We equip regional bomb disposal teams and repair their gear in our own workshop.
We need a remote-controlled tracked robot with an arm, a gripper and cameras, to inspect and carry off suspect objects while the crew stays away.

1. Volume: 20 robots a year, with spares that our workshop can fit.
2. Width: 650 mm at most with the arm in line, for narrow doors and aisles.
3. Transport: it must stand in a van bay 1,350 mm long and 1,400 mm high.
4. Mass: 170 kg at most.
5. Arm: lift 20 kg at 1.3 m from the arm's base, ahead and to both sides, on level ground.
6. Gripper: take objects up to 180 mm across, both boxes and round work, and hold 20 kg.
7. Tools: the arm must end in an ISO 9409-1-50-4-M6 face, which our other tools fit.
8. Driving: at least 0.35 m/s on level ground. It must climb and descend stairs of 35° with 180 mm risers.
9. Power: 24 V on board, to suit our chargers, and four hours of mixed work on a charge: about a quarter driving, the rest arm work and watching.
10. Control: by radio, and by a plug-in cable where radio is forbidden.
11. View: the operator must see the way ahead, the gripper at work, and the scene from above the hull, also in the dark.
12. Stop: a button on the robot must stop the tracks and the arm. A raised load must not drop, and the pictures must stay on.
13. Environment: rain, mud and dust.

# The design

**What the stairs and the van ask of the tracks**

At 35° and 180 mm risers, the stair edges lie 180 / sin 35° = 314 mm apart. A track that always bears on three edges needs over 940 mm on the ground. In the van, the elbow of the folded arm stands about 330 mm behind the last wheel, and the front wheel with its track takes another 98 mm. That makes 942 + 330 + 98 = 1,370 mm, over the 1,350 allowed, even without a raised nose to mount the first riser. So the track must change its outline.

Separate flippers would do it, but each needs its own belt beside the main track. At 650 mm overall, two 74 mm tracks with their side play and gaps leave a hull 430 mm wide. Flipper belts of only 40 mm would cut that to 350 mm, and my battery pack is 376 mm wide. I therefore let the main track run over an idler on a swinging arm. Raised, the corner wheels stand 700 mm apart. Lowered, the track bears over about 1,040 mm.

One 5 kN ball screw actuator lies inside each loop. Its lever about the pivot is 47 mm with the arm fully raised and 113 mm fully lowered. There the pair gives 2 x 5 kN x 113 / 515 = 2.2 kN at the idlers, more than the robot's weight of about 1.9 kN. A 40 mm cross shaft with squared ends keeps both arms in step. Two springs press each idler out with 1,210 N, and a stop limits its recoil to 5 mm.

An endless rubber belt would need a mould for the whole loop, and one cut would scrap it. I use 56 links a side: polyurethane moulded over an investment-cast steel core that carries the pull. At 2,240 links a year a mould pays, and the workshop can change one link by pressing out two pins.

Each sprocket's pitch radius is 97 mm. A 350 W motor through 72:1 gives 1.11 x 72 x 0.78 = 62 N m, so the pair pulls 1.28 kN. On 35° the weight takes 1.9 x sin 35° = 1.09 kN. At 250°/s the eleven teeth of 54.5 mm pitch give 0.42 m/s.

**Where the turret stands**

The end nearest the turret is the weak one for tipping. Most lifting is done ahead, so the turret goes aft, 250 mm behind the middle, and four lead batteries of 6.4 kg go far forward as counterweight. A turret in the middle would balance better both ways, but its 312 mm plate would leave 229 mm of deck ahead and 274 mm behind, and the hatch over batteries and electronics is 380 mm long. The price is paid straight astern, where the last wheel is only 100 mm behind the turret's axis.

**The arm, joint by joint**

The links are 580, 571 and 360 mm to the middle of the grip. The shoulder sits 13 mm behind the turret's axis, and the upper arm stops 10° above level, so the reach ahead is about 1,490 mm. I size for 20 kg there.

- Shoulder: the load asks 20 x 9.81 x 1.50 = 294 N m, and the arm's own 28 kg or so another 195. The drive gives 0.33 x 226 x 0.72 x 30 x 0.38 = 610 N m.
- Elbow: about 183 + 75 = 258 N m is needed. The actuator's lever is 47 mm folded and 37 mm straight, so 8.1 kN gives 300 N m at the worse end.
- Wrist pitch: 71 + 10 N m against 110.
- Wrist roll: 22 N m, enough for 20 kg held 110 mm off the axis.
- Turret: with the robot 10° out of level, 490 x sin 10° = 85 N m against 165.

The shoulder could also have a strut. With the elbow's short lever, the shoulder's peak torque would put 900 / 0.037 = 24 kN on it, over the 16 kN static rating of the 16 mm screw. So the shoulder gets a worm pair, and the turret the same one. At the elbow the choice turns round: a worm wheel and its motor would hang about 4 kg out at 580 mm, while the strut's motor sits nearer the shoulder.

At the shoulder's 900 N m peak, the wheel's 60 mm radius makes 15 kN at the teeth, 16 kN with the radial part. The wheel overhangs, so the near bearing takes 16 x 200 / 157 = 20 kN. An NJ1008 roller bearing bears 26 kN. These worms' lead angle is 5.7°. Dry friction may hold that, but a polished, greased worm can creep when shaken, so every drive of the arm has a spring-applied brake.

**Jaws that stay parallel**

One worm between two wheels swings both fingers, each on a crank and a link of 140 mm. The jaws open from under 1 mm to 200 mm. With the crank upright, its weakest position, 75 / 0.14 = 535 N acts at each pad. At a friction of 0.3 the two pads hold 320 N, against 196 N for 20 kg. A padded V-groove takes round work. The gripper comes off by four screws on the ISO face; its drive shaft stays in the wrist.

**Materials and making at twenty a year**

Castings would need patterns for few pieces. The hull and arm are 5052 aluminium sheet, laser cut, folded and welded. Their bearing bores are milled after welding, because welding moves them. The turret's cheeks, the beam brackets and the wrist's housings are milled from 6061. Shafts are 42CrMo4. Camera hoods and the grease pan are printed in PA12, which needs no tool and allows their thin hollow shapes. Gearmotors, worm wheels, bearings, the slip ring, cameras and the pan and tilt unit are bought.

**Power, stop and cables**

Two strings of two 12 V, 22 Ah batteries give 24 V and 44 Ah, or 1,056 Wh. They sit ahead of a bulkhead in a bay with a high and a low vent. If the robot tumbles, I count 3 g on them: 25.6 kg makes 750 N on their hold-down bar.

The stop button opens the contactor's coil circuit. That cuts the tracks and arm and lets the brakes close. Cameras and radio are fed from ahead of the contactor. A slip ring feeds the turret; the arm's cable passes through the hollow shoulder shaft to a board in the forearm, and from there the wrist's motor leads run through the hollow pitch shaft. No wire crosses the roll axis.

**Assembly and service**

The hull is welded, bored and painted first. Then come sprockets, cross shaft, beams, idler arms and tracks, then boards, mast and batteries. Turret and upper arm go in as one unit on a plate, motor end first, and lift out the same way. Forearm, actuator and wrist follow. The hull's fuses, and the plugs of all that hangs under the turret plate, are reached through the big hatch. The batteries leave by it too, rear row first.

**Check against the brief**

1. Volume: met. Parts suit small batches, and most worn pieces unscrew or press out; the jaws' pads, the idlers' guide pins, the elbow actuator's rod guide and two pinions are glued.
2. Width: met. It is 570 + 74 = 644 mm over the links as they stand in line, and each track can wander about 2.5 mm between its wheels, which makes 649 mm at worst. Links of 80 mm would grip a little better and stand a little wider, but they would reach 655 mm. The pins are a stock length of 70 mm and end inside the links. The sprocket hubs measure 648 mm over their outer ends. Only 1 mm is left for errors, so each welded hull is measured over its sides, and straightened to 430.5 mm at most before it is bored.
3. Van: met, at about 1,200 mm from elbow to raised idlers and 1,276 mm from the ground up to the jaw tips.
4. Mass: missed. I estimate about 190 kg. Batteries, track drives and running gear weigh most. I see no cheap way to lose 20 kg, since the batteries are also the counterweight and smaller track drives would pull less on stairs: can your crews and vans handle 190 kg?
5. Arm: met for torque and reach. Stability is to be tested; I estimate tipping at 35 kg abeam at full reach.
6. Gripper: met for boxes, with 200 mm and 535 N. Round work over about 75 mm bears on the edges of the pads, not on their faces, so its hold is to be tested.
7. Tool face: missed. Screws, dowel and the pilot's diameter follow the standard, but the gripper's 10 mm drive shaft stands over 56 mm out of the face, so a tool needs a hole for it. The pilot is clear to a depth of only 3 mm and the flange is 80 mm across, so a tool with a longer spigot, or one that centres on the standard's 63 mm rim, won't fit. The drive shaft must part behind the face, so that its outer length leaves with the gripper, and the flange must get the standard's pilot depth and its rim, as a step raised on the 80 mm disc, which still has to take the gripper's own screws outside that rim. That may lengthen the wrist, whose torque must then be worked out again.
8. Speed: met, 0.42 m/s. Stairs: to be tested, for grip, balance and pull; the rated pull leaves only 0.19 kN for the tracks' own friction, and the rest must come from the motors' peak torque. How long they can give it, and the mass centre's place at 35°, must be worked out first.
9. Voltage: met, with two 12 V batteries in series. Chargers: open; the charging lead is fused at 5 A for a 4 A charger, so do yours suit that, and lead batteries? Four hours: to be tested; the nominal budget is 264 W on average, and lead batteries give less at this rate. I must still work out the draw in driving: at the rated 18 A a side, that hour alone would take 864 Wh.
10. Control: the robot has a radio and a tether socket, but where radio is forbidden the transmitter must be off, and it shares its 12 V with two cameras. It needs a switched feed of its own. The operator's console and cable are still to be chosen, and range is to be tested.
11. View: met in daylight, by cameras on nose, turret and mast. In the dark, nose and mast have lamps but the turret camera has none; whether the mast's lamp lights the gripper well enough is to be tested; if not, the turret needs a lamp.
12. Stop: met for cutting the tracks and arm and keeping the pictures, by the circuit above. That a raised load stays up isn't shown: the elbow's screw must hold 258 / 0.037 = 7.0 kN, or 7.0 x 5 / (2π x 57) = 0.10 N m at the motor, and no brake torque is set yet. Each brake must be chosen by such a sum.
13. Rain, mud and dust: seals and gaskets are in place; to be tested.

Weak spots remain. Straight astern it would tip at about 22 kg at full reach, so the controller must stop a 20 kg load at 1.25 m there. It must also be programmed to keep the elbow actuator off the track's roller posts, and the wrist off the mast. The track springs are highly stressed at the recoil stop, about 1,050 MPa, because their bores are only 16 mm. Their fatigue life must be worked out; if it is short, the levers must grow thicker to take larger springs. The wrist board would overheat if the jaws drew full current without end, so the controller must let their brake take over after each squeeze.

To the buyer: the model that follows still has the present tool flange and drive shaft. I won't release it for making until both are changed, until the radio can be switched off and the brakes are chosen, and until you accept 190 kg or I have found the 20 kg to take off.

design.py (build123d, millimetres) builds the pieces and their assembly, and ends with product, the parts list, where each made piece names the folder of its shop programs. Its other words: bodies: what moves as one, the first standing still; joins: how the copies of a body hold; joints: a tree, each at 0 in the pose drawn; loops: pins that close a linkage; couples: gears, screws, belts and cables; rolls: how it runs on the floor; springs: their two ends; order: each copy with the way it comes from, and how far; show: about six seconds of the product at work; along: threaded on before the wire is fixed; yearly: how many are made in a year; spec: the ratings, loads, sizes and flows of such a product; drives: what moves each axis; tools: tool points with their payload; harnesses: wires and cables with their ends, holds and runs, cut to length; tolerances: datums, sizes and fits that matter, by piece. Part 1 of 5:

FILE: design.py
"""Tracked bomb disposal robot of the MRK-27 class: two tracks of variable outline, a five-axis arm and a camera mast.

The idler arms are at the front (+x). "Near" is the -y side. Flat pieces are drawn as seen from that side,
with their own z toward it. Turned pieces are tables of (diameter, where it ends) along their own z.
"""
from contextlib import contextmanager
from math import acos, asin, atan2, cos, degrees, dist, hypot, pi, radians, sin, sqrt, tan

from build123d import *


def polar(r, angle, about=(0, 0)):
    return about[0] + r * cos(radians(angle)), about[1] + r * sin(radians(angle))


def heading(a, b):
    return degrees(atan2(b[1] - a[1], b[0] - a[0]))


def swung(point, angle, origin=(0, 0)):
    """A point of a frame that lies at origin and is turned by angle."""
    return polar(hypot(*point), heading((0, 0), point) + angle, origin)


def circle_of(count, d, first=0):
    return [polar(d / 2, first + 360 * k / count) for k in range(count)]


def corners(x, y, about=(0, 0)):
    return [(about[0] + i * x, about[1] + j * y) for i in (-1, 1) for j in (-1, 1)]


def turned(start, outside, bore=(), edge=0.5):
    """The half section (r, z) of a turned piece. Each edge that stands out is chamfered, except beside a groove."""

    def flank(steps, out):
        points, z0 = [], start
        radii = [-out * 1e3, *(d / 2 for d, _ in steps), -out * 1e3]
        for k, (d, z1) in enumerate(steps, 1):
            for z, inward, other in ((z0, 1, k - 1), (z1, -1, k + 1)):
                rise = out * (radii[k] - radii[other])
                groove = 0 < other <= len(steps) and out * (radii[2 * other - k] - radii[other]) > 0
                c = edge if rise > 1.9 * edge and not groove else 0
                points += [(d / 2 - out * c, z), (d / 2, z + inward * c)][::inward] if c else [(d / 2, z)]
            z0 = z1
        return points

    return flank(outside, 1), flank(bore, -1) if bore else [(0, start), (0, outside[-1][1])]


def clip_pin(d, grip):
    """A headed pin with the groove of a DIN 6799 clip."""
    groove, _, thick = CLIPS[d]
    return turned(-3, [(d + 6, 0), (d - 0.05, grip), (groove, grip + thick + 0.05), (d - 0.05, grip + 4)])


# ---------------------------------------------------------------- standards
UP, DOWN, FORE, AFT, FAR, NEAR = (0, 0, 1), (0, 0, -1), (1, 0, 0), (-1, 0, 0), (0, 1, 0), (0, -1, 0)
BASE = (Align.CENTER, Align.CENTER, Align.MIN)
CUT = Mode.SUBTRACT
COARSE = {3: 0.5, 4: 0.7, 5: 0.8, 6: 1, 8: 1.25, 10: 1.5, 12: 1.75}
CLEARANCE = {3: 3.4, 4: 4.5, 5: 5.5, 6: 6.6, 8: 9, 10: 11}
CLIPS = {8: (6, 12, 0.7), 16: (12, 23, 1.3)}  # DIN 6799 by shaft: groove, outside, thickness
BEARINGS = {"3202": (15, 35, 15.9), "3205": (25, 52, 20.6), "6003": (17, 35, 10), "6004": (20, 42, 12), "6005": (25, 47, 12), "6008": (40, 68, 15), "NJ1008": (40, 68, 15),
            "6202": (15, 35, 11), "6206": (30, 62, 16), "7001": (12, 28, 8), "7201": (12, 32, 10), "30205": (25, 52, 16.25), "1242": (12, 42, 25)}
SLIP, SEAT = 0.04, 0.01  # off a shaft for a slip fit, and onto it under a bearing (k5, m5)

# ---------------------------------------------------------------- hull
HULL_Y, WALL, HULL_BEND = 215, 6, 10
INSIDE_Y = HULL_Y - WALL
REAR_X, FRONT_X, BELLY_Z, LOW_DECK, HIGH_DECK = -572, 385, 95, 310, 346
FLOOR_Z = BELLY_Z + WALL
SLOPE_FOOT, SLOPE_TOP = (REAR_X, 257), (-430, LOW_DECK)
PAN_LINE = [(REAR_X, 205), (REAR_X, BELLY_Z + 40), (REAR_X + 40, BELLY_Z), (FRONT_X - 40, BELLY_Z), (FRONT_X, BELLY_Z + 40), (FRONT_X, 290)]
DECK_LINE = [PAN_LINE[-1], (FRONT_X, HIGH_DECK), (-72, HIGH_DECK), (-98, LOW_DECK), SLOPE_TOP, SLOPE_FOOT, PAN_LINE[0]]
SLOPE_ANGLE = heading(SLOPE_FOOT, SLOPE_TOP)
SLOPE = Pos((SLOPE_FOOT[0] + SLOPE_TOP[0]) / 2, 0, (SLOPE_FOOT[1] + SLOPE_TOP[1]) / 2) * Rot(0, -SLOPE_ANGLE, 0)
GASKET, COVER = 1, 3
HATCH_X, HATCH = 126, (380, 416)
BULKHEAD_X, BULKHEAD_T = 132, 3  # it parts the vented battery bay from the electrics
BAYS = [((167, 378), 38.5), ((155, 378), 225.5)]  # the openings over the electrics and the batteries: size and middle
BULKHEAD_PORTS = [(-168, 250), (-138, 250), (-108, 250), (-78, 250), (-190, 300), (190, 318)]
HATCH_SCREWS = [*corners(180, 198), *corners(60, 199), *corners(183.5, 65), *[(BULKHEAD_X + 7 - HATCH_X, y) for y in (-65, 65)]]
REAR_HATCH_Y, REAR_HATCH, REAR_OPENING = 32, (112, 200), (76, 164)
REAR_HATCH_SCREWS = [*corners(46, 90), (47, 0), (-47, 0)]
SOCKET_Y, SOCKET_SCREWS = -105, corners(14, 14)
STOP_AT, SWITCH_AT = (39, 168), (39, -168)  # on the rear slope, outside the turret's sweep
NOSE_CAMERA_Z, NOSE_CAMERA_SCREWS = 240, circle_of(3, 58)
AERIAL_AT = (358, -194)
VENT_D, HIGH_VENT, LOW_VENT = 32, (340, 150), (120, 175)  # 6 cm2 each, as EN 62485-2 asks for these batteries
BATTERY, BATTERY_X, BATTERY_STEP, POLE_H, FUSE_SPAN = (181, 77, 163), 280.5, (39, 97.5), 4, 30  # four 12 V 22 Ah blocks, far forward to balance the arm
POLE_X = 76
BATTERY_POLES = [(s * POLE_X, BATTERY_STEP[0] - FUSE_SPAN / 2) for s in (-1, 1)]  # plus, minus
PACK = (2 * BATTERY_STEP[0] + BATTERY[1], 2 * BATTERY_STEP[1] + BATTERY[0])
TRAY_Z, TRAY_T, PAD, BAR_PAD, BAR_T, BAR_ARM, BAR_POSTS = 127, 3, 3, 10, 8, (20, 240), [(-60, 0), (11, 0)]
BATTERY_TOP = TRAY_Z + PAD + BATTERY[2]
BAR_Z = BATTERY_TOP + 0.7 * BAR_PAD  # the bar squeezes its foam by 30%
HEAT_PLATE_X, HEAT_PLATE, HEAT_PLATE_SCREWS = 0, (250, 350, 5), corners(72, 166, (38, 0))
CONTROL_BOARD, DRIVE_BOARD, WRIST_BOARD = (170, 100), (120, 90), (130, 54)
BOARD_T, SPACER, FOOT = 1.6, 8, 4
BRIDGE_X, HEAT_PAD, HEAT_PAD_Y = 32, (110, 18, 9), 19  # the pad takes the bridges' heat from the board's underside to its plate
CONTROL_AT, DRIVES_AT = (58, 62), [(-66, -62), (-66, 84)]  # on the heat plate
CONTACTOR_AT, FUSE_AT, FOOT_SCREWS = (58, -66), (58, -128), [(-36, 0), (36, 0)]
CONTACTOR, FUSE, RADIO, STOP_BLOCK, SWITCH_BLOCK = (56, 42, 52), (56, 60, 30), (76, 140, 36), (30, 40, 42), (30, 56, 56)
BUS = "+12V GND CAN_H CAN_L ARM_VIDEO GND"
CONTROL_SOCKETS = {  # kind, place and nets by pin
    "J1": ("M5 terminal", (-74, -8), "+24V"), "J2": ("M5 terminal", (-58, -36), "GND"),
    **{f"J{k + 3}": ("XT60", (22 * k - 60, 32), f"GND FEED{k + 1}") for k in range(3)},
    "J6": ("Micro-Fit 2x2", (-30, -40), "BATTERY COIL_HIGH COIL_LOW"), "J7": ("Micro-Fit 2x1", (64, 40), "LOGIC COIL_HIGH"), "J8": ("Micro-Fit 2x3", (16, 36), BUS),
    "J9": ("Micro-Fit 2x4", (20, -40), "+12V_MAST GND CAN_H CAN_L MAST_VIDEO GND LAMP"), "J10": ("Micro-Fit 2x2", (64, -40), "+12V GND NOSE_VIDEO GND"),
    "J11": ("Micro-Fit 2x3", (43, -40), "+12V GND TX RX RADIO_VIDEO GND"), "J12": ("Micro-Fit 2x2", (40, 40), "CAN_H CAN_L TETHER_VIDEO GND")}
FEED_FUSES = [(spot[0] + 3, 7) for kind, spot, _ in CONTROL_SOCKETS.values() if kind == "XT60"]
DRIVE_SOCKETS = {
    "J1": ("XT60", (-48, -16), "GND +24V"), "J2": ("XT60", (BRIDGE_X, 34), "A_M1 A_M2"), "J3": ("Micro-Fit 2x3", (-22, -39), BUS), "J4": ("Micro-Fit 2x3", (-41, -39), BUS),
    "J5": ("Micro-Fit 2x3", (10, 35), "+5V GND CLOCK A_DATA +BRAKES A_BRAKE"),
    "J6": ("Mini-Fit 2x6", (-BRIDGE_X, 34), "B_M1 +5V GND +BRAKES +BRAKES B_M2 B_M1 CLOCK B_DATA B_BRAKE B_BRAKE B_M2"), "J7": ("Mini-Fit 2x2", (-7, 34), "WRIST GND CAN_H CAN_L")}
WRIST_SOCKETS = {"J1": ("Mini-Fit 2x2", (-55, 6), "+24V GND CAN_H CAN_L"),
                 **{f"J{k + 2}": ("Micro-Fit 2x4", (x, 21.5), f"{c}_M1 +5V GND {c}_M2 +BRAKES CLOCK {c}_DATA {c}_BRAKE") for k, (c, x) in enumerate(zip("PRG", (-22, 17, 42)))}}
RADIO_AT, RADIO_SCREWS, TIE_MOUNT = (-260, 40), corners(30, 78), (15, 15, 4.5)

# ---------------------------------------------------------------- tracks and wheels
TRACK_Y, TRACK_W, PITCH, LINKS = 285, 74, 54.5, 56  # each track can wander 2.5 to either side: 649 over both at worst
OUTBOARD = TRACK_Y - HULL_Y
KNUCKLE_R, CLEAT_H, HORN_H, TRACK_PIN, TRACK_PIN_L = 7, 11, 18, 6, 70
BARREL_Y, OUTER_EYE_Y, WINDOW_Y, LINK_PLAY, PIN_PLAY, LINK_DRAFT = 14, 28, 11, 0.3, 0.1, 1
CORE_EYE, CORE_BAR, CORE_BAR_Y, CORE_SKIN = 10, (3.5, 5), (10, 19), 0.9  # the steel core of a link
BIG_WHEEL, SMALL_WHEEL, CARRIER = 160, 100, 20
CORNER_X, ROAD_X, BRACKET_X = 350, (56, 168), 245
CORNER_Z, ROAD_Z = (CLEAT_H + KNUCKLE_R + d / 2 for d in (BIG_WHEEL, SMALL_WHEEL))
WHEEL_HOLES, WHEEL_HOLE = circle_of(5, 92, -10), 30
DISC_FACE, HALF_RACE = 31, BEARINGS["3202"][2] / 2
LARGE_DISC = turned(HALF_RACE, [(22, 21), (BIG_WHEEL, 38)], [(15, DISC_FACE), (138, 38)], 0.3)
SMALL_DISC = turned(HALF_RACE, [(22, 21), (SMALL_WHEEL, 38)], [(15, DISC_FACE), (72, 38)], 0.3)
WHEEL_AXLE = turned(-38, [(36, -DISC_FACE), (15 - SLIP, -9), (15 + SEAT, 9), (15 - SLIP, 27), (9.4, 30.5), (12, 49)])
KEEPER_SCREWS = circle_of(2, 42)  # their heads keep the bearing in its seat
BRACKET_FOOT_Z, BRACKET_ROOT_Z = (66, 92), (147, 173)
SPROCKET, TEETH = (-495, 195), 11
SPROCKET_R = PITCH / 2 / sin(pi / TEETH)
SPROCKET_SCREWS, BOSS_SCREWS, DRIVE_SCREWS = circle_of(6, 122, 30), circle_of(6, 72), circle_of(6, 96)
DRIVE_HOUSING = turned(-WALL, [(70 - SLIP, 0), (112, 10), (76, 68)], [(62, 57), (47, 68)])
DRIVE_SHAFT = turned(-38, [(20 - SLIP, -1), (30 + SEAT, 15), (36, 41), (30 + SEAT, 70), (25 - SLIP, 100)])
DRIVE_KEYS = [(20, -20, (6, 6, 28), 1), (25, 85, (8, 7, 28), 1), (25, 85, (8, 7, 28), -1)]  # shaft, place, DIN 6885 key, side
SPROCKET_BOSS = turned(70, [(99.6, 75), (44 - SLIP, 101)], [(25, 101)], 0.3)
SPROCKET_HUB = turned(75, [(144, 91), (172, 109)], [(44, 87), (104, 101), (148, 109)], 1)
SPROCKET_RIM = turned(32, [(172, 49), (144, 65), (99.6, 69)], [(156, 45), (84, 69)], 1)
SPROCKET_COVER = turned(101, [(147, 109)], edge=1)
HOLD_DOWN, POST_SCREWS = (-180, 362), [(-28, -75), (28, -75), (0, -98)]
ROLLER = turned(34, [(SMALL_WHEEL, 106)], [(72, 38), (42, 51), (31, 91), (35, 102), (72, 106)], 1)
ROLLER_AXLE = turned(12, [(32, 30), (26, 39), (20 + SEAT, 52), (19.8, 91), (15 + SEAT, 101.5)], edge=0.3)
ROLLER_CAP, END_CAP = turned(0, [(24, 7)]), turned(0, [(56, 8)], edge=1)

# ---------------------------------------------------------------- idler arms, measured from their pivot
PIVOT, KNEE, HEEL, STRUT_PIN = (180, 174), (-148, 121), (-52, -16), (-116, 58)
LEVER_SLOPE, LEVER_TIP, TIP_HALF, HEAD_LENGTH, LEVER_SQUARE = 40, 426, 26, 74, 28
GUIDES, GUIDE_D, GUIDE_LENGTH, GUIDE_GRIP, GUIDE_BORE, GUIDE_DEPTH = (-15, 15), 12, 116, 26, 16, 184
WIPER, BUSH_END, RECOIL = 3, 63, 5
GUIDE_PIN = turned(-8, [(9, -3), (GUIDE_BORE - 0.4, 0), (GUIDE_D - SLIP, GUIDE_LENGTH)])
GUIDE_BUSH = turned(-BUSH_END, [(GUIDE_BORE + 0.03, -WIPER)], [(GUIDE_D, -WIPER)], 0.3)
SPRING_WIRE, SPRING_D, SPRING_COILS, SPRING_FREE = 3.1, 15.5, 25, 135.5  # 20 N/mm: the pair presses with 1210 N, and the rated pull asks for 1140 N
STRUT_FOOT, STRUT_D, STRUT_BODY, STRUT_NOSE, FORK_W = (-307, 225), 62, 270, 294, 34
STUD_DOUBLER = (150, 44, 12)  # it spreads the stud's moment over the hull's side
STRUT_PORT = (-378, 262)  # the actuator's lead enters the hull here
STRUT_STUD, STUD_SCREWS = turned(0, [(76, 12), (32, 61.8), (15.95, 78.2), (12, 79.55), (15.95, 83)]), corners(26, 14)
FORK_PIN = clip_pin(16, FORK_W + 0.3)
SHAFT_END = TRACK_Y + CARRIER / 2 - 0.5
CROSS_SHAFT = turned(-SHAFT_END, [(40 - SLIP, SHAFT_END)], edge=0)
CROSS_HOUSING = turned(-5, [(58 - SLIP, 0), (88, 10), (58, 57)], [(52, 2), (46, 57)])
CROSS_BUSH = turned(21, [(46.06, 57), (56, 59.5)], [(40.08, 59.5)])  # its bore closes by 0.04 as it is pressed in
CROSS_SCREWS = circle_of(6, 73)

# ---------------------------------------------------------------- worm drives
# module, teeth, centre distance, lead angle, face width, half the worm's length
BIG_WORM, PITCH_WORM, SMALL_WORM = (4, 30, 80, 5.7, 32, 26), (2.5, 30, 50, 5.7, 20, 19), (2, 30, 42, 4.8, 18, 16)
# The worms are hardened and polished, and run in bought throated wheels of aluminium bronze: under 600 MPa on the flanks at rated torque, of 660 allowed by DIN 3996.
# The drives are rated at a starting friction of 0.15, which leaves an efficiency of 0.38, and 0.34 in the gripper. Brakes hold them, not the worms.
BACKLASH = 0.1  # of the module
WORM_Z, BLOCK_H, BLOCK_END, WORM_SEAT, WORM_END = 36, 67, 63, 42, 42 + BEARINGS["30205"][2]
BLOCK_SCREWS, BLOCK_DOWELS = corners(56, 33, (0, BIG_WORM[2])), [(-20, BIG_WORM[2] + 33), (20, BIG_WORM[2] + 33)]
GEARMOTOR_SCREWS, CROSS_PIN_Z, WHEEL_KEY, WHEEL_ROOM = corners(23.5, 25.5), 35, (12, 8, 45), 66
PITCH_SEAT, SMALL_SEAT, TANG = 28, 24, 4
TRACK_MOTOR_L, TURRET_MOTOR_L, SHOULDER_MOTOR_L = 192, 140, 162
ELBOW_MOTOR_L, PITCH_MOTOR_L, ROLL_MOTOR_L, GRIP_MOTOR_L = 170, 150, 100, 120


def wheel_radius(pair):
    return pair[0] * pair[1] / 2


def worm_lead(pair):
    return pi * pair[0]


def worm_outside(pair):
    return 2 * (pair[2] - wheel_radius(pair) + pair[0])


def wheel_outside(pair):
    return 2 * (wheel_radius(pair) + 1.25 * pair[0])


LARGE_WORM_BLANK = turned(-57, [(25 + SEAT, -WORM_SEAT), (32, -40), (29.6, -26), (worm_outside(BIG_WORM), 26), (29.6, 40), (32, WORM_SEAT), (25 + SEAT, 57)], edge=0.3)
PITCH_WORM_BLANK = turned(-38, [(12 + SEAT, -PITCH_SEAT), (18, -19), (worm_outside(PITCH_WORM), 19), (18, PITCH_SEAT), (12 + SEAT, 38)])
SMALL_WORM_BLANK = turned(-32, [(12 + SEAT, -SMALL_SEAT), (16, -16), (worm_outside(SMALL_WORM), 16), (16, SMALL_SEAT), (12 + SEAT, 32)])
WORM_WHEEL = turned(-WORM_Z, [(50, -30), (64, -16), (wheel_outside(BIG_WORM), 16)], [(40, 16)], 0.3)
PITCH_WHEEL = turned(-28, [(30, -10), (wheel_outside(PITCH_WORM), 10), (30, 23)], [(17.5, 23)], 0.3)
JAW_WHEEL = turned(-9, [(wheel_outside(SMALL_WORM), 9)], [(8, 9)], 0.3)

# ---------------------------------------------------------------- turret
TURRET_X, TURRET_PLATE_X, TURRET_PLATE, TURRET_OPENING = -250, -265, (312, 406, 10), (260, 360)
TURRET_PLATE_SCREWS = [*corners(140, 191), *corners(47, 192), *corners(143, 75)]
RING_Z, RING_H = LOW_DECK + TURRET_PLATE[2], 16
OUTER_RING_SCREWS, INNER_RING_SCREWS, SPINDLE_SCREWS = circle_of(12, 200), circle_of(8, 122, 22.5), circle_of(6, 74)
TURRET_FLANGE = turned(2, [(260, 26)], [(228, RING_H), (40, 26)], 2)
FLANGE_Z = RING_Z + 26
TURRET_SPINDLE = turned(-91, [(30, -73), (40, -64), (37.6, -61), (40 - SLIP, -10), (50, 6), (96 - SLIP, RING_H), (40 - SLIP, 25)], [(26, 25)])
STRAP_POSTS, STRAP_DROP, SLIP_RING_SCREWS = [(0, -78), (0, 78)], 100, [(0, -36), (0, 36)]
PAN_WALL, GREASE_PAN_SCREWS = 3, [polar(78, a) for a in (15, 165, 270)]
SHOULDER, CHEEK_Y, CHEEK_T, CHEEK_FOOT = (-263, 485), 66, 20, 62
CHEEK_SCREWS, BACK_SCREWS, CABLE_PORT = (-46, -18, 20), (42, 64), (58, -122)

# ---------------------------------------------------------------- drive box and turret camera, measured from the shoulder
BOX_TILT, BOX_PLATE, BOX_WALL, BOX_DEPTH, BOX_GASKET = 12, 5, 4, 90, 3
LID_SEAT = BOX_DEPTH + 0.8 * BOX_GASKET  # the lid squeezes its gasket by a fifth
CASE_TILT, CASE_R, CASE_FOOT, CASE_MOUTH, CASE_TOP = 23, WHEEL_ROOM + BOX_WALL, -125, -34, 2 * WORM_Z + 4  # the gear case is tilted further than the box
BOX_BACK, BOX_TOP, BOX_FRONT, BOX_SEAM, CHIN_R = 96, 127, 260, 50, 36
BOX_START, BOX_END = swung((CASE_R, CASE_FOOT), CASE_TILT), swung((CASE_R, CASE_MOUTH), CASE_TILT)
BOX_CHIN, BOX_CROOK = ((x, at[1] + (x - at[0]) * tan(radians(CASE_TILT))) for x, at in ((BOX_FRONT, BOX_START), (BOX_BACK, BOX_END)))
BOX_LOWER = [BOX_START, (*BOX_CHIN, CHIN_R), (BOX_FRONT, BOX_SEAM)]
BOX_UPPER = [BOX_LOWER[-1], (BOX_FRONT, BOX_TOP), (BOX_BACK, BOX_TOP), BOX_CROOK, BOX_END]
BOX_SCREWS, BOX_POSTS = circle_of(3, 84), [(107, 116), (107, 16), (249, 62), (249, 116)]
BOX_INLET, BOX_OUTLET, BOX_BOARD = (*swung((118, CASE_FOOT), CASE_TILT), 72), (BOX_BACK, 70, 70), (174, 76)
SIGHT_X, SIGHT, SIGHT_BASE, SIGHT_FOOT = 186, (224, 88, 62), 5, corners(40, 22, (5, 0))
SIGHT_SCREWS, CAMERA_SCREWS, SIGHT_SEAM_X = corners(96, 36, (3, 0)), [(0, -28), (0, 28)], 62
SIGHT_CAMERA_X, SIGHT_DIP, SIGHT_PANE, PANE_Z = 72.5, 25, (56, 44), 26  # the camera looks ahead and down, where the arm works

# ---------------------------------------------------------------- arm
UPPER_ARM, UPPER_ANGLE, UPPER_R, UPPER_Y, UPPER_T, SKIN = 580, 128, 57, 60, 6, 3
CRANK_X, CRANK_OUT = (235, 385), 22  # toward the elbow the near cheek steps out, and the actuator passes inside it
FOREARM, FORE_ANGLE, FORE_ROOT, FORE_TIP, FORE_Y = 518, -7, 58, 41, 38
ELBOW = polar(UPPER_ARM, UPPER_ANGLE, SHOULDER)
FORE_TAPER = degrees(asin(FORE_ROOT / hypot(FOREARM, FORE_TIP)) - atan2(FORE_TIP, FOREARM))
BACK_WINDOWS = (150, 265, 380, 485)
ARM_DRAIN, ARM_DRAIN_Y = 7, 35  # at the lowest point of the stowed arm, to one side of the turret's cable
SHOULDER_HUB, HUB_SCREWS = turned(-54, [(94, -46), (56, 46), (94, 54)], [(40.03, 54)]), circle_of(6, 76)  # bored 40 F7 to pass a bearing seat
SHOULDER_SPACER = turned(54, [(50 - SLIP, 71)], [(40.1, 71)])
SHOULDER_SHAFT = turned(-91, [(50, -86), (40 + SEAT, 86), (40 - SLIP, 137), (37.6, 140), (40, 149), (30, 170)], [(24, 170)])
HUB_KEY, HUB_PHASE = (12, 8, 80), BOX_TILT + CASE_TILT - 90
ELBOW_ENDS, ELBOW_SEAT = (-52, 43), BEARINGS["3205"][2]
ELBOW_HUB = turned(ELBOW_ENDS[0], [(64, -35), (68, 35), (64, ELBOW_ENDS[1])], [(52, ELBOW_ENDS[0] + ELBOW_SEAT), (46, ELBOW_ENDS[1] - ELBOW_SEAT), (52, ELBOW_ENDS[1])])
ELBOW_FACE = UPPER_Y + CRANK_OUT
ELBOW_SPACER = turned(ELBOW_ENDS[1], [(33, ELBOW_FACE - UPPER_T)], [(25.1, ELBOW_FACE - UPPER_T)])
ELBOW_SLEEVE = turned(ELBOW_ENDS[0] + ELBOW_SEAT, [(32, ELBOW_ENDS[1] - ELBOW_SEAT)], [(25.1, ELBOW_ENDS[1] - ELBOW_SEAT)])  # between the inner rings
ELBOW_PIN, ELBOW_PIN_SCREWS = turned(-UPPER_Y, [(25 - SLIP / 2, ELBOW_FACE), (64, ELBOW_FACE + 5)]), circle_of(3, 46)
EAR, LUG, RAM_Y = (95, -133), (120, -6), 57  # the actuator's pins, on the upper arm and on the forearm
EAR_R, EAR_BUSH = 19, turned(-7, [(20.06, 3), (26, 7)], [(16.05, 7)])
EAR_HEEL, EAR_CROOK = polar(24, 170, EAR), (104, -92, 18)  # the ear runs on behind its pin, where the actuator pushes; with the arm down, its foot lies level
LUG_BOSS = turned(-FORE_Y, [(30, -35), (36, 35), (30, 47.7)], [(16, 47.7)])
LUG_PIN = clip_pin(16, FORE_Y + RAM_Y + 9.3)
FORE_HATCH_X, FORE_HATCH, FORE_OPENING, FORE_HATCH_SCREWS = 275, (170, 80), (140, 60), [*corners(78, 32), *corners(26, 35)]
FORE_PORTS, UPPER_PORTS = [(168, 0), (385, -18)], [(170, 0), (400, 0)]

# ---------------------------------------------------------------- elbow actuator, measured from its lower pin
RAM_GEAR, RAM_CENTRES = (1, 45), 45
RAM_CASE, RAM_CASE_Z, RAM_WEB_Z, RAM_FRONT_Z = (101, 56), 28, 48, 73
RAM_TIE_SCREWS, RAM_END_SCREWS, RAM_MOTOR_SCREWS = corners(21.5, 21.5), [(66.5, -21.5), (66.5, 21.5)], circle_of(4, 33)
RAM_KEY = (12, 39, (4, 4, 14))
RAM_GEAR_BLANK = turned(30, [(47, 42), (18, RAM_WEB_Z)], [(12, RAM_WEB_Z)], 0.3)
RAM_TUBE, RAM_TUBE_END, RAM_EYE, RAM_STUD, RAM_LEAD, ROD_FOOT = (34, 3), 361, 22, 20, 5, -281
RAM_WIPER, RAM_WIPER_Z = (25, 32, 4), 2  # in the guide's mouth; the rod's end never passes its lip
RAM_MOUTH = RAM_WIPER_Z + RAM_WIPER[2]
RAM_GUIDE = turned(-12, [(27.8, 0), (34, RAM_MOUTH)], [(25.1, RAM_WIPER_Z), (RAM_WIPER[1], RAM_MOUTH)], 0.3)
RAM_VENT, RAM_VENT_Z = (4, 2.5), 92  # the tube breathes through a porous plug, flush with its outside and in the motor's shelter
RAM_ROD = turned(ROD_FOOT, [(24, ROD_FOOT + 9), (21.8, ROD_FOOT + 12), (25, -RAM_EYE)], [(17, -RAM_EYE - RAM_STUD - 8), (18.4, -RAM_EYE)], 0)

# ---------------------------------------------------------------- wrist, measured from the pitch axis
PITCH_AXIS, WRIST_Y, ROLL_ANGLE = (570, -34), 82, -75
WRIST = swung(PITCH_AXIS, FORE_ANGLE, ELBOW)
HOUSING_BACK = FOREARM - PITCH_AXIS[0]
EAR_SCREWS = [(HOUSING_BACK - 15, y - PITCH_AXIS[1]) for y in (-24, 0, 24)]
PITCH_ROOM, PITCH_COVER_SCREWS, PITCH_SCREWS, PITCH_MOTOR_SCREWS = 84, circle_of(4, 94, 45), corners(16.5, 16.5), corners(17, 19)
BORE_CAP = (25, 7)  # it shuts the bore through which an anvil backs the inner ring of the pitch worm's front bearing
WRIST_SQUARE = 18
PITCH_SHAFT = turned(-45, [(17, -39.5), (15.4, -37.5), (17 + SEAT, -27.5), (25 + SEAT, 35), (31, 39), (64, 46), (24 - SLIP, 49)], [(11, 49)])
PITCH_COVER = turned(-44, [(103, -FORE_Y), (PITCH_ROOM - SLIP, -35), (46, -28)], [(31, -FORE_Y), (35, -28)])
WRIST_R, LOBE_R, WRIST_FOOT, WRIST_WEB, WRIST_TOP, NOSE_TOP = 35, 24, -34, 36, 57, 81
ROLL_TEETH, ROLL_MOTOR = (48, 26), (-37, 0)
NOSE_SCREWS = [polar(30.5, a) for a in (0, 66, -66, 132, -132)]
TAIL_SCREWS, SMALL_MOTOR_SCREWS = [(26, 28), (-27, 30), (12, -27.5)], circle_of(4, 26, 45)
ROLL_SPINDLE = turned(43, [(50, 55), (31, 60.4), (25 + SEAT, 92), (15.4, 94), (17, 99)], [(15, 58), (10.5, 99)], 0.3)
ROLL_PINION = turned(43, [(28, 55)], [(8, 55)], 0.3)
SEAL_CAP = turned(NOSE_TOP, [(2 * WRIST_R, 87)], [(42, 87)])
TOOL_Z, TOOL_SCREWS, TOOL_DOWEL = 102, circle_of(4, 50), polar(25, 45)  # ISO 9409-1-50-4-M6
TOOL_D, GRIPPER_SCREWS = 80, corners(12, 32.5)  # the gripper's own screws stand outside its plates, so that it comes off whole
TOOL_FLANGE = turned(NOSE_TOP, [(32, 88), (42, 93), (TOOL_D, TOOL_Z)], [(17.5, 93), (31.5, TOOL_Z)])
GRIP_SHAFT = turned(45, [(14, 57), (10, 158.5)])

# ---------------------------------------------------------------- gripper: x toward a jaw, y along the roll axis
CRANK_PIVOT, LINK_STEP, JAW_LINK, JAW_LEAN = (SMALL_WORM[2], 185), (34, -22), 140, 4
LINK_PIVOT = (CRANK_PIVOT[0] + LINK_STEP[0], CRANK_PIVOT[1] + LINK_STEP[1])
PALM, PALM_PLATE, CRANK_T, CRANK_DOWELS, DOWEL_PHASE = 18, 6, 8, (-18, 18), 3
CRANK_SLOT = (7, 6.05)  # a crank is pressed onto one dowel, and takes the other in a slot that points at the first
DOWEL_POSITION = 0.04  # the zone of the dowel holes from the pivot bore, in the crank and as ordered in the wheel
PALM_SCREWS, TIP_SCREWS = corners(11, 10, (0, 135)), [(-9, 229), (9, 229)]
PALM_DOWELS, TIP_DOWELS = [(-11, 135), (11, 135)], [(-9, 240), (9, 240)]  # they keep the worm's two bearings in line
JAW_FACE, JAW_TIP, JAW_W, JAW_PAD = -10, 112, 46, 4
VEE_Y, VEE_HALF, VEE_SLOPE = 42, 22, 30  # a groove across each jaw for round work
VEE = [(JAW_FACE, VEE_Y + VEE_HALF), (JAW_FACE + VEE_HALF * tan(radians(VEE_SLOPE)), VEE_Y), (JAW_FACE, VEE_Y - VEE_HALF)]
TIP_PAD, VEE_PAD, JAW_POCKET = JAW_TIP - VEE[0][1] - 2, 18, 8
PALM_PIN, KNUCKLE_PIN = clip_pin(8, 2 * (PALM + PALM_PLATE) + 0.2), clip_pin(8, 34.3)

# ---------------------------------------------------------------- mast
MAST_Y, POST_X, POST_TUBE, MAST_TOP, MAST_PLATE = -150, 343, (25, 2), 795, 6
STAY_HEAD, STAY_FOOT, STAY_TUBE = (378, MAST_TOP - MAST_PLATE), (436, 200), (30, 2)
MAST_FOOT_SCREWS, STAY_SCREWS = corners(18, 21), [(-15, 240), (15, 240)]
PAN_X, PAN_SCREWS, TILT_Z, HEAD_TILT, PLATFORM_Z, HEAD_X = 360, corners(39, 26), 52, 12, 28, 20
HEAD, HEAD_SCREWS, PLATFORM_SCREWS, EYES_Y, EYE_Z = (140, 164, 90), corners(61, 73), corners(22, 8), 44, 40
SHADE_W, SHADE_RISE, SHADE_T, SEAM = 112, 18, 3, (1.5, 0.8)


# ================================================================ sketches and features
def outline(points):
    """A polygon; a third number on a corner is its radius."""
    if sum(a[0] * b[1] - a[1] * b[0] for a, b in zip(points, points[1:] + points[:1])) < 0:
        points = points[::-1]
    with BuildSketch() as sketch:
        with BuildLine():
            Polyline(*[p[:2] for p in points], close=True)
        make_face()
        for x, y, r in (p for p in points if len(p) > 2):
            fillet(sketch.vertices().sort_by_distance((x, y, 0))[0], r)
    return sketch.sketch


def panel(size, r, at=(0, 0)):
    with BuildSketch() as sketch:
        with Locations(at):
            RectangleRounded(size[0], size[1], r) if r else Rectangle(size[0], size[1])
    return sketch.sketch


def lobes(*circles):
    """Circles (x, y, r), each joined to the next by its tangents."""
    with BuildSketch() as sketch:
        for x, y, r in circles:
            with Locations((x, y)):
                Circle(r)
        for (*a, ra), (*b, rb) in zip(circles, circles[1:]):
            way, off = heading(a, b), degrees(acos((ra - rb) / dist(a, b)))
            Polygon(polar(ra, way - off, a), polar(rb, way - off, b), polar(rb, way + off, b), polar(ra, way + off, a), align=None)
    return sketch.sketch


def folds(line, t, r):
    """A strip along a line, with its metal on the left: start, heading, thickness and (flat, bend, inner radius) in turn."""
    ways = [heading(a, b) for a, b in zip(line, line[1:])]
    runs, used = [], 0
    for k, (a, b) in enumerate(zip(line, line[1:])):
        bend = (ways[k + 1] - ways[k] + 180) % 360 - 180 if k + 1 < len(ways) else 0
        inner = b[2] if len(b) > 2 else r
        setback = (inner + t * (bend > 0)) * tan(radians(abs(bend) / 2))
        runs.append((dist(a[:2], b[:2]) - used - setback, bend, inner))
        used = setback
    return line[0], ways[0], t, runs


def strip(start, way, t, runs):
    """The section of a folded strip."""
    with BuildSketch() as sketch:
        with BuildLine():
            ends = []
            for left in (0, t):
                at, towards = polar(left, way + 90, start), way
                ends.append(at)
                for flat, bend, inner in runs:
                    Line(at, at := polar(flat, towards, at))
                    if bend:
                        r = inner + t - left if bend > 0 else -inner - left
                        centre = polar(r, towards + 90, at)
                        ThreePointArc(at, polar(r, towards + bend / 2 - 90, centre), at := polar(r, towards + bend - 90, centre))
                        towards += bend
                ends.append(at)
            Line(ends[0], ends[2])
            Line(ends[1], ends[3])
        make_face()
    return sketch.sketch


def slab(sketch, z0, z1, mode=Mode.ADD, plane=Plane.XY):
    extrude(plane.offset(z0) * sketch, z1 - z0, dir=plane.z_dir, mode=mode)


def rod(d, z0, z1, at=(0, 0), mode=Mode.ADD, plane=Plane.XY):
    slab(lobes((*at, d / 2)), z0, z1, mode, plane)


def spin(section):
    revolve(Plane.XZ * outline(section[0] + section[1][::-1]), Axis.Z)


def lathe_piece(section):
    with BuildPart() as piece:
        spin(section)
    return piece.part


def on(z, spots, place=Location()):
    return [(place * Pos(x, y, z)).position for x, y in spots]


def drill(points, d, depth, way=DOWN):
    with Locations(*[Plane(p, z_dir=way) for p in points]):
        Cylinder(d / 2, depth, align=BASE, mode=CUT)


def tap(points, m, depth, way=DOWN):
    """Blind tapped holes, drilled three pitches deeper."""
    drill(points, m, depth, way)
    drill(points, round(m - COARSE[m] + 0.01, 1), depth + 3 * COARSE[m], way)


def sink(points, m, depth, way=DOWN):
    """Holes for ISO 10642 screws."""
    drill(points, CLEARANCE[m], depth, way)
    with Locations(*[Plane(p, z_dir=way) for p in points]):
        Cone(1.12 * m, m / 2, 0.62 * m, align=BASE, mode=CUT)


def key_place(shaft, z, key, s=1):
    """Where a DIN 6885 key lies on the +x side of a shaft, or with s = -1 opposite."""
    return Plane((s * (shaft / 2 - {4: 2.5, 6: 3.5, 8: 4, 12: 5}[key[0]]), 0, z), x_dir=UP, z_dir=(s, 0, 0))


def keyseat(shaft, z, key, s=1):
    reach = (key[2] - key[0]) / 2
    slab(lobes((-reach, 0, key[0] / 2), (reach, 0, key[0] / 2)), 0, key[1], CUT, key_place(shaft, z, key, s))


def keyway_top(bore, width):
    return bore / 2 + {3: 1.4, 4: 1.8, 6: 2.8, 8: 3.3, 12: 3.3}[width]


def keyway(bore, width, s=1):
    slab(panel((keyway_top(bore, width), width), 0, (s * keyway_top(bore, width) / 2, 0)), -200, 200, CUT)


def square_off(size, z0, z1):
    """Four flats on a shaft."""
    slab(panel((60, 60), 0) - panel((size - SLIP, size - SLIP), 0), z0, z1, CUT)


def tooth_flank(module, teeth):
    """Radius and half the tooth's angle at three points up an involute flank of 20 degrees."""
    pitch = module * teeth / 2
    base = pitch * cos(radians(20))
    involute = lambda r: tan(acos(min(base / r, 1))) - acos(min(base / r, 1))
    return [(r, degrees(pi / 2 / teeth - BACKLASH * module / 2 / pitch + involute(pitch) - involute(r))) for r in (max(base, pitch - 1.25 * module), pitch, pitch + module)]


def cut_teeth(module, teeth, z0, z1):
    """Spur teeth in place of a blank's rim; a tooth stands on +x."""
    (foot, wide), _, (tip, narrow) = flank = tooth_flank(module, teeth)
    root = tip - 2.25 * module
    with BuildLine() as tooth:
        for s in (-1, 1):
            ThreePointArc(*[polar(r, s * half) for r, half in flank])
            if foot > root:
                Line(polar(root, s * wide), polar(foot, s * wide))
        Line(polar(tip, -narrow), polar(tip, narrow))
        Line(polar(root, wide), polar(root, 360 / teeth - wide))
    rim = Wire([e.rotate(Axis.Z, 360 * k / teeth) for k in range(teeth) for e in tooth.edges()])
    slab(lobes((0, 0, tip + 1)) - lobes((0, 0, root - 0.5)), z0, z1, CUT)
    add(Solid.extrude(Pos(0, 0, z0) * Face(rim, [Wire.make_circle(root - 1)]), (0, 0, z1 - z0)))


def cut_throated_teeth(pair):
    """A worm wheel's teeth, which wrap round the worm; a tooth stands on +x."""
    module, teeth, centre, lead, *_ = pair
    pitch, flank = wheel_radius(pair), [polar(r, 180 / teeth - half) for r, half in tooth_flank(module, teeth)]
    Torus(centre, centre - pitch - module, mode=CUT)
    with BuildSketch(mode=Mode.PRIVATE) as gap:
        with BuildLine():
            arc = ThreePointArc(*flank)
            root, mouth = (pitch - 1.25 * module, 0), arc @ 1 + (arc % 1) * module / 2
            Line((min(root[0], flank[0][0]), 0), flank[0])
            Polyline(flank[2], mouth, (mouth.X, 0))
            mirror(about=Plane.XZ)
        make_face()
    cutter = Axis((pitch + 2 * (centre - pitch), 0, 0), FAR)
    with PolarLocations(0, teeth, 180 / teeth):
        add(Rot(-lead, 0, 0) * Solid.revolve(gap.face().rotate(cutter, -55), 110, cutter), mode=CUT)


def worm_groove(pair):
    """Root diameter of a worm, and the width of its groove there."""
    return worm_outside(pair) - 4.5 * pair[0], worm_lead(pair) / 2 - 2.5 * pair[0] * tan(radians(20))


def centre_hole(z, across, way=UP):
    """For the tailstock, in a shaft's end."""
    with Locations(Plane((0, 0, z), z_dir=way)):
        Cone(across / 2, 0, across / 2 / tan(radians(30)), align=BASE, mode=CUT)


def cut_worm(pair):
    """One right-hand start; at z = 0 the groove lies on +x."""
    lead, (root, width), depth = worm_lead(pair), worm_groove(pair), 2.4 * pair[0]
    mouth, turns = width / 2 + depth * tan(radians(20)), int(pair[5] / lead) + 2
    groove = Plane.XZ * outline([(root / 2, -width / 2), (root / 2 + depth, -mouth), (root / 2 + depth, mouth), (root / 2, width / 2)])
    one_turn = Solid.sweep(groove.face(), Wire([Edge.make_helix(lead, lead, root / 2)]), is_frenet=True)
    for k in range(-turns, turns):
        add(Pos(0, 0, (k + 0.25) * lead) * Rot(0, 0, 90) * one_turn, mode=CUT)


def wheel_seat(at, turn=0):
    """The seat of a wheel bearing in a carrier, with the spot faces of its keeper screws."""
    keepers = on(CARRIER / 2, KEEPER_SCREWS, Pos(*at) * Rot(0, 0, turn))
    drill(on(CARRIER / 2, [at]), 31, CARRIER)
    drill(on(CARRIER / 2, [at]), 35, CARRIER / 2 + HALF_RACE)
    drill(keepers, 11, CARRIER / 2 - HALF_RACE)
    drill(keepers, 5, CARRIER)


def board_holes(size):
    return corners(size[0] / 2 - 5, size[1] / 2 - 5) + ([(0, size[1] / 2 - 5), (0, 5 - size[1] / 2)] if size[0] > 150 else [])


# ================================================================ hull
HULL_PAN, HULL_DECK = folds(PAN_LINE, WALL, HULL_BEND), folds(DECK_LINE, WALL, HULL_BEND)
TRAY_FRONT = PAN_LINE[3][0] + TRAY_Z - TRAY_T - BELLY_Z - WALL * sqrt(2)  # it rests on the pan's chamfer
BATTERY_TRAY = folds([(TRAY_FRONT, TRAY_Z), (185, TRAY_Z), (185, FLOOR_Z)], TRAY_T, 4)


def make_hull_side():
    with BuildPart() as piece:
        slab(outline([(*p, HULL_BEND + WALL) for p in PAN_LINE[1:-1] + DECK_LINE[1:-1]]), 0, WALL)
        drill(on(WALL, [SPROCKET]), 70, WALL)
        drill(on(WALL, DRIVE_SCREWS, Pos(*SPROCKET)), CLEARANCE[6], WALL)
        drill(on(WALL, [PIVOT]), 58, WALL)
        drill(on(WALL, CROSS_SCREWS, Pos(*PIVOT)), 6, WALL)
        drill(on(WALL, [(s * BRACKET_X, z) for s in (-1, 1) for z in BRACKET_ROOT_Z]), CLEARANCE[10], WALL)
        drill(on(WALL, POST_SCREWS, Pos(*HOLD_DOWN)) + on(WALL, STUD_SCREWS, Pos(*STRUT_FOOT)), CLEARANCE[8], WALL)
        drill(on(WALL, [STRUT_PORT]), 20, WALL)
    return piece.part


def make_stud_doubler():
    with BuildPart() as piece:
        slab(panel(STUD_DOUBLER, 10), 0, STUD_DOUBLER[2])
        drill(on(0, STUD_SCREWS), CLEARANCE[8], STUD_DOUBLER[2], UP)
    return piece.part


def make_hull_pan():
    nose = Location(Plane((FRONT_X, 0, NOSE_CAMERA_Z), x_dir=UP, z_dir=FORE))
    with BuildPart() as piece:
        slab(strip(*HULL_PAN), -INSIDE_Y, INSIDE_Y, plane=Plane.XZ)
        drill(on(FLOOR_Z, HEAT_PLATE_SCREWS, Pos(HEAT_PLATE_X, 0)) + on(FLOOR_Z, RADIO_SCREWS, Pos(*RADIO_AT) * Rot(0, 0, 90)), 5, WALL)
        drill(on(0, [(0, 0)], nose), 20, WALL, AFT)
        drill([(FRONT_X, *LOW_VENT)], VENT_D + 0.5, WALL, AFT)
        drill(on(0, NOSE_CAMERA_SCREWS, nose), 5, WALL, AFT)
        drill([(FRONT_X, MAST_Y + y, z) for y, z in STAY_SCREWS], 6, WALL, AFT)
    return piece.part


def make_hull_deck():
    slope = Plane(SLOPE)
    with BuildPart() as piece:
        slab(strip(*HULL_DECK), -INSIDE_Y, INSIDE_Y, plane=Plane.XZ)
        for size, x in BAYS:
            slab(panel(size, 12, (x, 0)), HIGH_DECK - WALL, HIGH_DECK, CUT)
        drill(on(HIGH_DECK, HATCH_SCREWS, Pos(HATCH_X, 0)), 5, WALL)
        slab(panel(TURRET_OPENING, 12, (TURRET_PLATE_X, 0)), LOW_DECK - WALL, LOW_DECK, CUT)
        drill(on(LOW_DECK, TURRET_PLATE_SCREWS, Pos(TURRET_PLATE_X, 0)), 6, WALL)
        slab(panel(REAR_OPENING, 12, (0, REAR_HATCH_Y)), -WALL - 1, 1, CUT, slope)
        drill(on(1, REAR_HATCH_SCREWS, SLOPE * Pos(0, REAR_HATCH_Y)), 5, WALL + 2, -slope.z_dir)
        drill(on(1, [(0, SOCKET_Y)], SLOPE), 25, WALL + 2, -slope.z_dir)
        drill(on(1, SOCKET_SCREWS, SLOPE * Pos(0, SOCKET_Y)), 4, WALL + 2, -slope.z_dir)
        drill(on(1, [STOP_AT, SWITCH_AT], SLOPE), 22.5, WALL + 2, -slope.z_dir)  # IEC 60947-5-1, 22 mm
        drill(on(HIGH_DECK, [(POST_X, MAST_Y)]), 20, WALL)
        drill(on(HIGH_DECK, MAST_FOOT_SCREWS, Pos(POST_X, MAST_Y)), 6, WALL)
        drill(on(HIGH_DECK, [AERIAL_AT]), 10, WALL)
        drill(on(HIGH_DECK, [HIGH_VENT]), VENT_D + 0.5, WALL)
    return piece.part


def make_bulkhead():
    with BuildPart() as piece:
        slab(outline([(-INSIDE_Y, FLOOR_Z), (INSIDE_Y, FLOOR_Z), (INSIDE_Y, HIGH_DECK - WALL), (-INSIDE_Y, HIGH_DECK - WALL)]), 0, BULKHEAD_T)
        drill(on(BULKHEAD_T, BULKHEAD_PORTS), 20, BULKHEAD_T)
    return piece.part


def cover_plate(size, thick, screws, m, *openings):
    """An opening is its size and the x of its middle."""
    with BuildPart() as piece:
        slab(panel(size, 12), 0, thick)
        drill(on(thick, screws), CLEARANCE[m], thick)
        for opening, x in openings:
            slab(panel(opening, 12, (x, 0)), 0, thick, CUT)
    return piece.part


def make_battery_hatch():
    return cover_plate(HATCH, COVER, HATCH_SCREWS, 5)


def make_battery_hatch_gasket():
    return cover_plate(HATCH, GASKET, HATCH_SCREWS, 5, *[(size, x - HATCH_X) for size, x in BAYS])


def make_rear_hatch():
    return cover_plate(REAR_HATCH, COVER, REAR_HATCH_SCREWS, 5)


def make_rear_hatch_gasket():
    return cover_plate(REAR_HATCH, GASKET, REAR_HATCH_SCREWS, 5, (REAR_OPENING, 0))


def make_battery_tray():
    with BuildPart() as piece:
        slab(strip(*BATTERY_TRAY), -PACK[1] / 2 - 10, PACK[1] / 2 + 10, plane=Plane.XZ)
    return piece.part

def make_battery_frame():
    with BuildPart() as piece:
        slab(panel((PACK[0] + 18, PACK[1] + 18), 8), 0, 10)
        slab(panel((PACK[0] + 2, PACK[1] + 2), 3), 0, 10, CUT)
    return piece.part


def make_battery_post():
    with BuildPart() as piece:
        rod(12, TRAY_Z, BAR_Z)
        tap([(0, 0, BAR_Z)], 6, 14)
    return piece.part


def make_battery_mat():
    with BuildPart() as piece:
        slab(panel((PACK[0] - 14, BATTERY[0] - 14), 6), 0, PAD)
    return piece.part


def make_battery_bar():
    """A spine with an arm across each row of batteries."""
    with BuildPart() as piece:
        slab(panel((108, 16), 3, (-14, 0)), 0, BAR_T)
        for s in (-1, 1):
            slab(panel(BAR_ARM, 3, (s * BATTERY_STEP[0], 0)), 0, BAR_T)
        drill(on(BAR_T, BAR_POSTS), CLEARANCE[6], BAR_T)
    return piece.part


def make_bar_pad():
    with BuildPart() as piece:
        slab(panel(BAR_ARM, 3), 0, BAR_PAD)
    return piece.part


def make_heat_plate():
    t = HEAT_PLATE[2]
    with BuildPart() as piece:
        slab(panel(HEAT_PLATE, 12), 0, t)
        drill(on(t, HEAT_PLATE_SCREWS), CLEARANCE[5], t)
        for at, size in ((CONTROL_AT, CONTROL_BOARD), *((at, DRIVE_BOARD) for at in DRIVES_AT)):
            drill(on(t, board_holes(size), Pos(*at) * Rot(0, 0, 90)), 3, t)
        for at in (CONTACTOR_AT, FUSE_AT):
            drill(on(t, FOOT_SCREWS, Pos(*at)), 4, t)
    return piece.part


def bare_board(size):
    with BuildPart() as piece:
        slab(panel(size, 0), 0, BOARD_T)
        drill(on(BOARD_T, board_holes(size)), 3.2, BOARD_T)
    return piece.part


def make_control_board():
    with BuildPart() as piece:
        add(bare_board(CONTROL_BOARD))
        drill(on(BOARD_T, FEED_FUSES), 2.4, BOARD_T)  # for the fuse holders' pegs
    return piece.part


def make_drive_board():
    return bare_board(DRIVE_BOARD)


def make_wrist_board():
    return bare_board(WRIST_BOARD)


# ================================================================ tracks and running gear
def drafted(sketch, z, rise, mode=Mode.ADD):
    extrude(Pos(0, 0, z) * sketch, abs(rise), dir=(0, 0, rise), taper=LINK_DRAFT, mode=mode)


def core_bar(s, width):
    """The plan of a bar from the barrel to one of the two eyes."""
    return outline([(x, s * y + i * width / 2) for i in (-1, 1) for x, y in list(zip((0, PITCH), CORE_BAR_Y))[::i]])


def link_body():
    """The link without its pin holes. It parts at z = 0; +z is toward the wheels."""
    gap, edge = KNUCKLE_R + 1, TRACK_W / 2
    eyes = [(0, -BARREL_Y, BARREL_Y)] + [(x, *sorted((s * a, s * b))) for s in (-1, 1)
                                         for x, a, b in ((0, OUTER_EYE_Y, edge), (PITCH, BARREL_Y + LINK_PLAY, OUTER_EYE_Y - LINK_PLAY))]
    lean = 8 * tan(radians(LINK_DRAFT))
    with BuildPart() as piece:
        for x, y0, y1 in eyes:
            with BuildPart():
                rod(2 * KNUCKLE_R, -edge, edge, (x, 0), plane=Plane.XZ)
                ends = outline([(y0, 0), (y0 + lean, -8), (y1 - lean, -8), (y1, 0), (y1 - lean, 8), (y0 + lean, 8)])
                slab(ends, x - 8, x + 8, Mode.INTERSECT, Plane.YZ)
        for s in (-1, 1):
            inset = 0.2
            shoe = [(0, WINDOW_Y), (PITCH - gap, WINDOW_Y), (PITCH - gap, BARREL_Y + 0.5), (PITCH, BARREL_Y + 0.5), (PITCH, OUTER_EYE_Y - 0.5),
                    (PITCH - gap, OUTER_EYE_Y - 0.5), (PITCH - gap, edge - inset), (0, edge - inset), (0, OUTER_EYE_Y + inset),
                    (gap, OUTER_EYE_Y + inset), (gap, BARREL_Y - inset), (0, BARREL_Y - inset)]
            drafted(outline([(x, s * y) for x, y in shoe]), 0, KNUCKLE_R)
            drafted(panel((16, 8), 3, (34, s * 27)), KNUCKLE_R, -KNUCKLE_R, CUT)
            drafted(panel((6, 24), 2, (19, s * 24)), 0, -CLEAT_H)
            for way in (-1, 1):
                drafted(core_bar(s, CORE_BAR[0] + 2 * CORE_SKIN), 0, way * (CORE_BAR[1] / 2 + CORE_SKIN))
            loft([Pos(PITCH / 2, s * 15.5, z) * panel(size, 1.5) for z, size in ((KNUCKLE_R - 1, (25, 6)), (HORN_H, (10, 4)))])
    return piece.part


def core_casting():
    with BuildPart() as piece:
        rod(CORE_EYE, 1 - BARREL_Y, BARREL_Y - 1, plane=Plane.XZ)
        for s in (-1, 1):
            rod(CORE_EYE, *sorted((s * (BARREL_Y + 1.5), s * (OUTER_EYE_Y - 1.5))), (PITCH, 0), plane=Plane.XZ)
            slab(core_bar(s, CORE_BAR[0]), -CORE_BAR[1] / 2, CORE_BAR[1] / 2)
    return piece.part


def pin_holes():
    drill([(0, TRACK_W / 2, 0)], TRACK_PIN, TRACK_W, NEAR)
    drill([(PITCH, TRACK_W / 2, 0)], TRACK_PIN + PIN_PLAY, TRACK_W, NEAR)


def make_link_core():
    """It carries the pull from pin to pin: 66 MPa in its bars at the drive's peak."""
    with BuildPart() as piece:
        add(core_casting())
        pin_holes()
    return piece.part


def make_track_link():
    """Polyurethane, moulded over the core."""
    with BuildPart() as piece:
        add(link_body())
        add(core_casting(), mode=CUT)
        pin_holes()
    return piece.part


def make_large_disc():
    with BuildPart() as piece:
        spin(LARGE_DISC)
        drill(on(DISC_FACE, WHEEL_HOLES), WHEEL_HOLE, 10)
    return piece.part


def make_small_disc():
    return lathe_piece(SMALL_DISC)


def make_wheel_axle():
    return lathe_piece(WHEEL_AXLE)


def make_wheel_beam():
    with BuildPart() as piece:
        slab(lobes((-CORNER_X, CORNER_Z, 30), (-ROAD_X[1], ROAD_Z, 30), (ROAD_X[1], ROAD_Z, 30), (CORNER_X, CORNER_Z, 30)), -CARRIER / 2, CARRIER / 2)
        for s in (-1, 1):
            for at in ((s * CORNER_X, CORNER_Z), *((s * x, ROAD_Z) for x in ROAD_X)):
                wheel_seat(at)
            drill(on(CARRIER / 2, [(s * BRACKET_X, z) for z in BRACKET_FOOT_Z]), CLEARANCE[8], CARRIER)
    return piece.part


def make_beam_bracket():
    """z runs out from the hull's side."""
    with BuildPart() as piece:
        slab(panel((40, 50), 4, (0, 160)), 0, OUTBOARD + CARRIER / 2)
        leg = [(12, 52, 8), (16, 115), (27, 150, 20), (27, 187, 5)]
        slab(outline(leg + [(-p[0], *p[1:]) for p in leg[::-1]]), OUTBOARD + CARRIER / 2, OUTBOARD + 34)
        tap([(0, z, 0) for z in BRACKET_ROOT_Z], 10, 22, UP)
        tap([(0, z, OUTBOARD + CARRIER / 2) for z in BRACKET_FOOT_Z], 8, 17, UP)
    return piece.part


def make_drive_housing():
    with BuildPart() as piece:
        spin(DRIVE_HOUSING)
        drill(on(10, DRIVE_SCREWS), CLEARANCE[6], 10)
    return piece.part


def make_drive_shaft():
    with BuildPart() as piece:
        spin(DRIVE_SHAFT)
        for seat in DRIVE_KEYS:
            keyseat(*seat)
        tap([(0, 0, 100)], 10, 19)
    return piece.part


def make_sprocket_boss():
    with BuildPart() as piece:
        spin(SPROCKET_BOSS)
        for s in (-1, 1):
            keyway(25, 8, s)
        sink(on(70, BOSS_SCREWS), 6, 5, UP)
    return piece.part


def make_sprocket_hub():
    with BuildPart() as piece:
        spin(SPROCKET_HUB)
        drill(on(75, BOSS_SCREWS), 6, 12, UP)
        tap(on(75, SPROCKET_SCREWS), 8, 17, UP)
    return piece.part


def make_sprocket_rim():
    with BuildPart() as piece:
        spin(SPROCKET_RIM)
        drill(on(65, SPROCKET_SCREWS), CLEARANCE[8], 20)
    return piece.part


def make_sprocket_ring():
    seats, gullet = circle_of(TEETH, 2 * SPROCKET_R), KNUCKLE_R + 0.25
    tooth = [(gullet - 1, 2), (12.5, -10.5, 4), (PITCH - 12.5, -10.5, 4), (PITCH - gullet + 1, 2)]
    with BuildPart() as piece:
        slab(outline([(*swung(p[:2], heading(a, b), a), *p[2:]) for a, b in zip(seats, seats[1:] + seats[:1]) for p in tooth]), 0, 10)
        drill(on(10, seats), 2 * gullet, 10)
        drill(on(10, [(0, 0)]), 100, 10)
        drill(on(10, SPROCKET_SCREWS), CLEARANCE[8], 10)
    return piece.part


def sunk_cap(section, m):
    with BuildPart() as piece:
        spin(section)
        sink([(0, 0, section[0][-1][1])], m, 10)
    return piece.part


def make_sprocket_cover():
    return sunk_cap(SPROCKET_COVER, 10)


def make_end_cap():
    return sunk_cap(END_CAP, 10)


def make_roller_cap():
    return sunk_cap(ROLLER_CAP, 8)


def make_roller():
    return lathe_piece(ROLLER)


def make_roller_axle():
    with BuildPart() as piece:
        spin(ROLLER_AXLE)
        tap([(0, 0, 12)], 10, 16, UP)
        tap([(0, 0, 101.5)], 8, 15)
    return piece.part


def make_roller_post():
    with BuildPart() as piece:
        slab(outline([(-44, -112, 10), (44, -112, 10), (44, -60, 10), (18, 22, 16), (-18, 22, 16), (-44, -60, 10)]), 0, 12)
        drill(on(12, [(0, 0)]), CLEARANCE[10], 12)
        drill(on(12, POST_SCREWS), 8, 12)
    return piece.part


# ================================================================ idler arms
def make_idler_lever():
    arm = Pos(*KNEE) * Rot(0, 0, LEVER_SLOPE)
    with BuildPart() as piece:
        with BuildSketch() as shape:
            add(lobes((0, 0, 36), (*HEEL, 30), (*KNEE, 34)))
            add(arm * outline([(0, -32), (LEVER_TIP, -TIP_HALF), (LEVER_TIP, TIP_HALF), (0, 32)]))
            for crook in ((-100, 120), (-30, 20)):
                fillet(shape.vertices().sort_by_distance((*crook, 0))[0], 14)
        extrude(amount=CARRIER / 2, both=True)
        slab(panel((LEVER_SQUARE, LEVER_SQUARE), 0), -CARRIER, CARRIER, CUT)
        wheel_seat(KNEE, LEVER_SLOPE)
        drill(on(CARRIER / 2, [STRUT_PIN]), 16, CARRIER)
        drill(on(0, [(LEVER_TIP, y) for y in GUIDES], arm), GUIDE_BORE, GUIDE_DEPTH, -Plane(arm).x_dir)
        tap(on(0, [(LEVER_TIP, 0)], arm), 6, 28, -Plane(arm).x_dir)
    return piece.part


def make_idler_head():
    with BuildPart() as piece:
        slab(outline([(-HEAD_LENGTH, -TIP_HALF), (30, -27, 24), (30, 27, 24), (-HEAD_LENGTH, TIP_HALF)]), -CARRIER / 2, CARRIER / 2)
        wheel_seat((0, 0))
        drill([(-HEAD_LENGTH, y, 0) for y in GUIDES], GUIDE_D, GUIDE_GRIP, FORE)
    return piece.part


def make_guide_pin():
    return lathe_piece(GUIDE_PIN)


def make_guide_bush():
    return lathe_piece(GUIDE_BUSH)
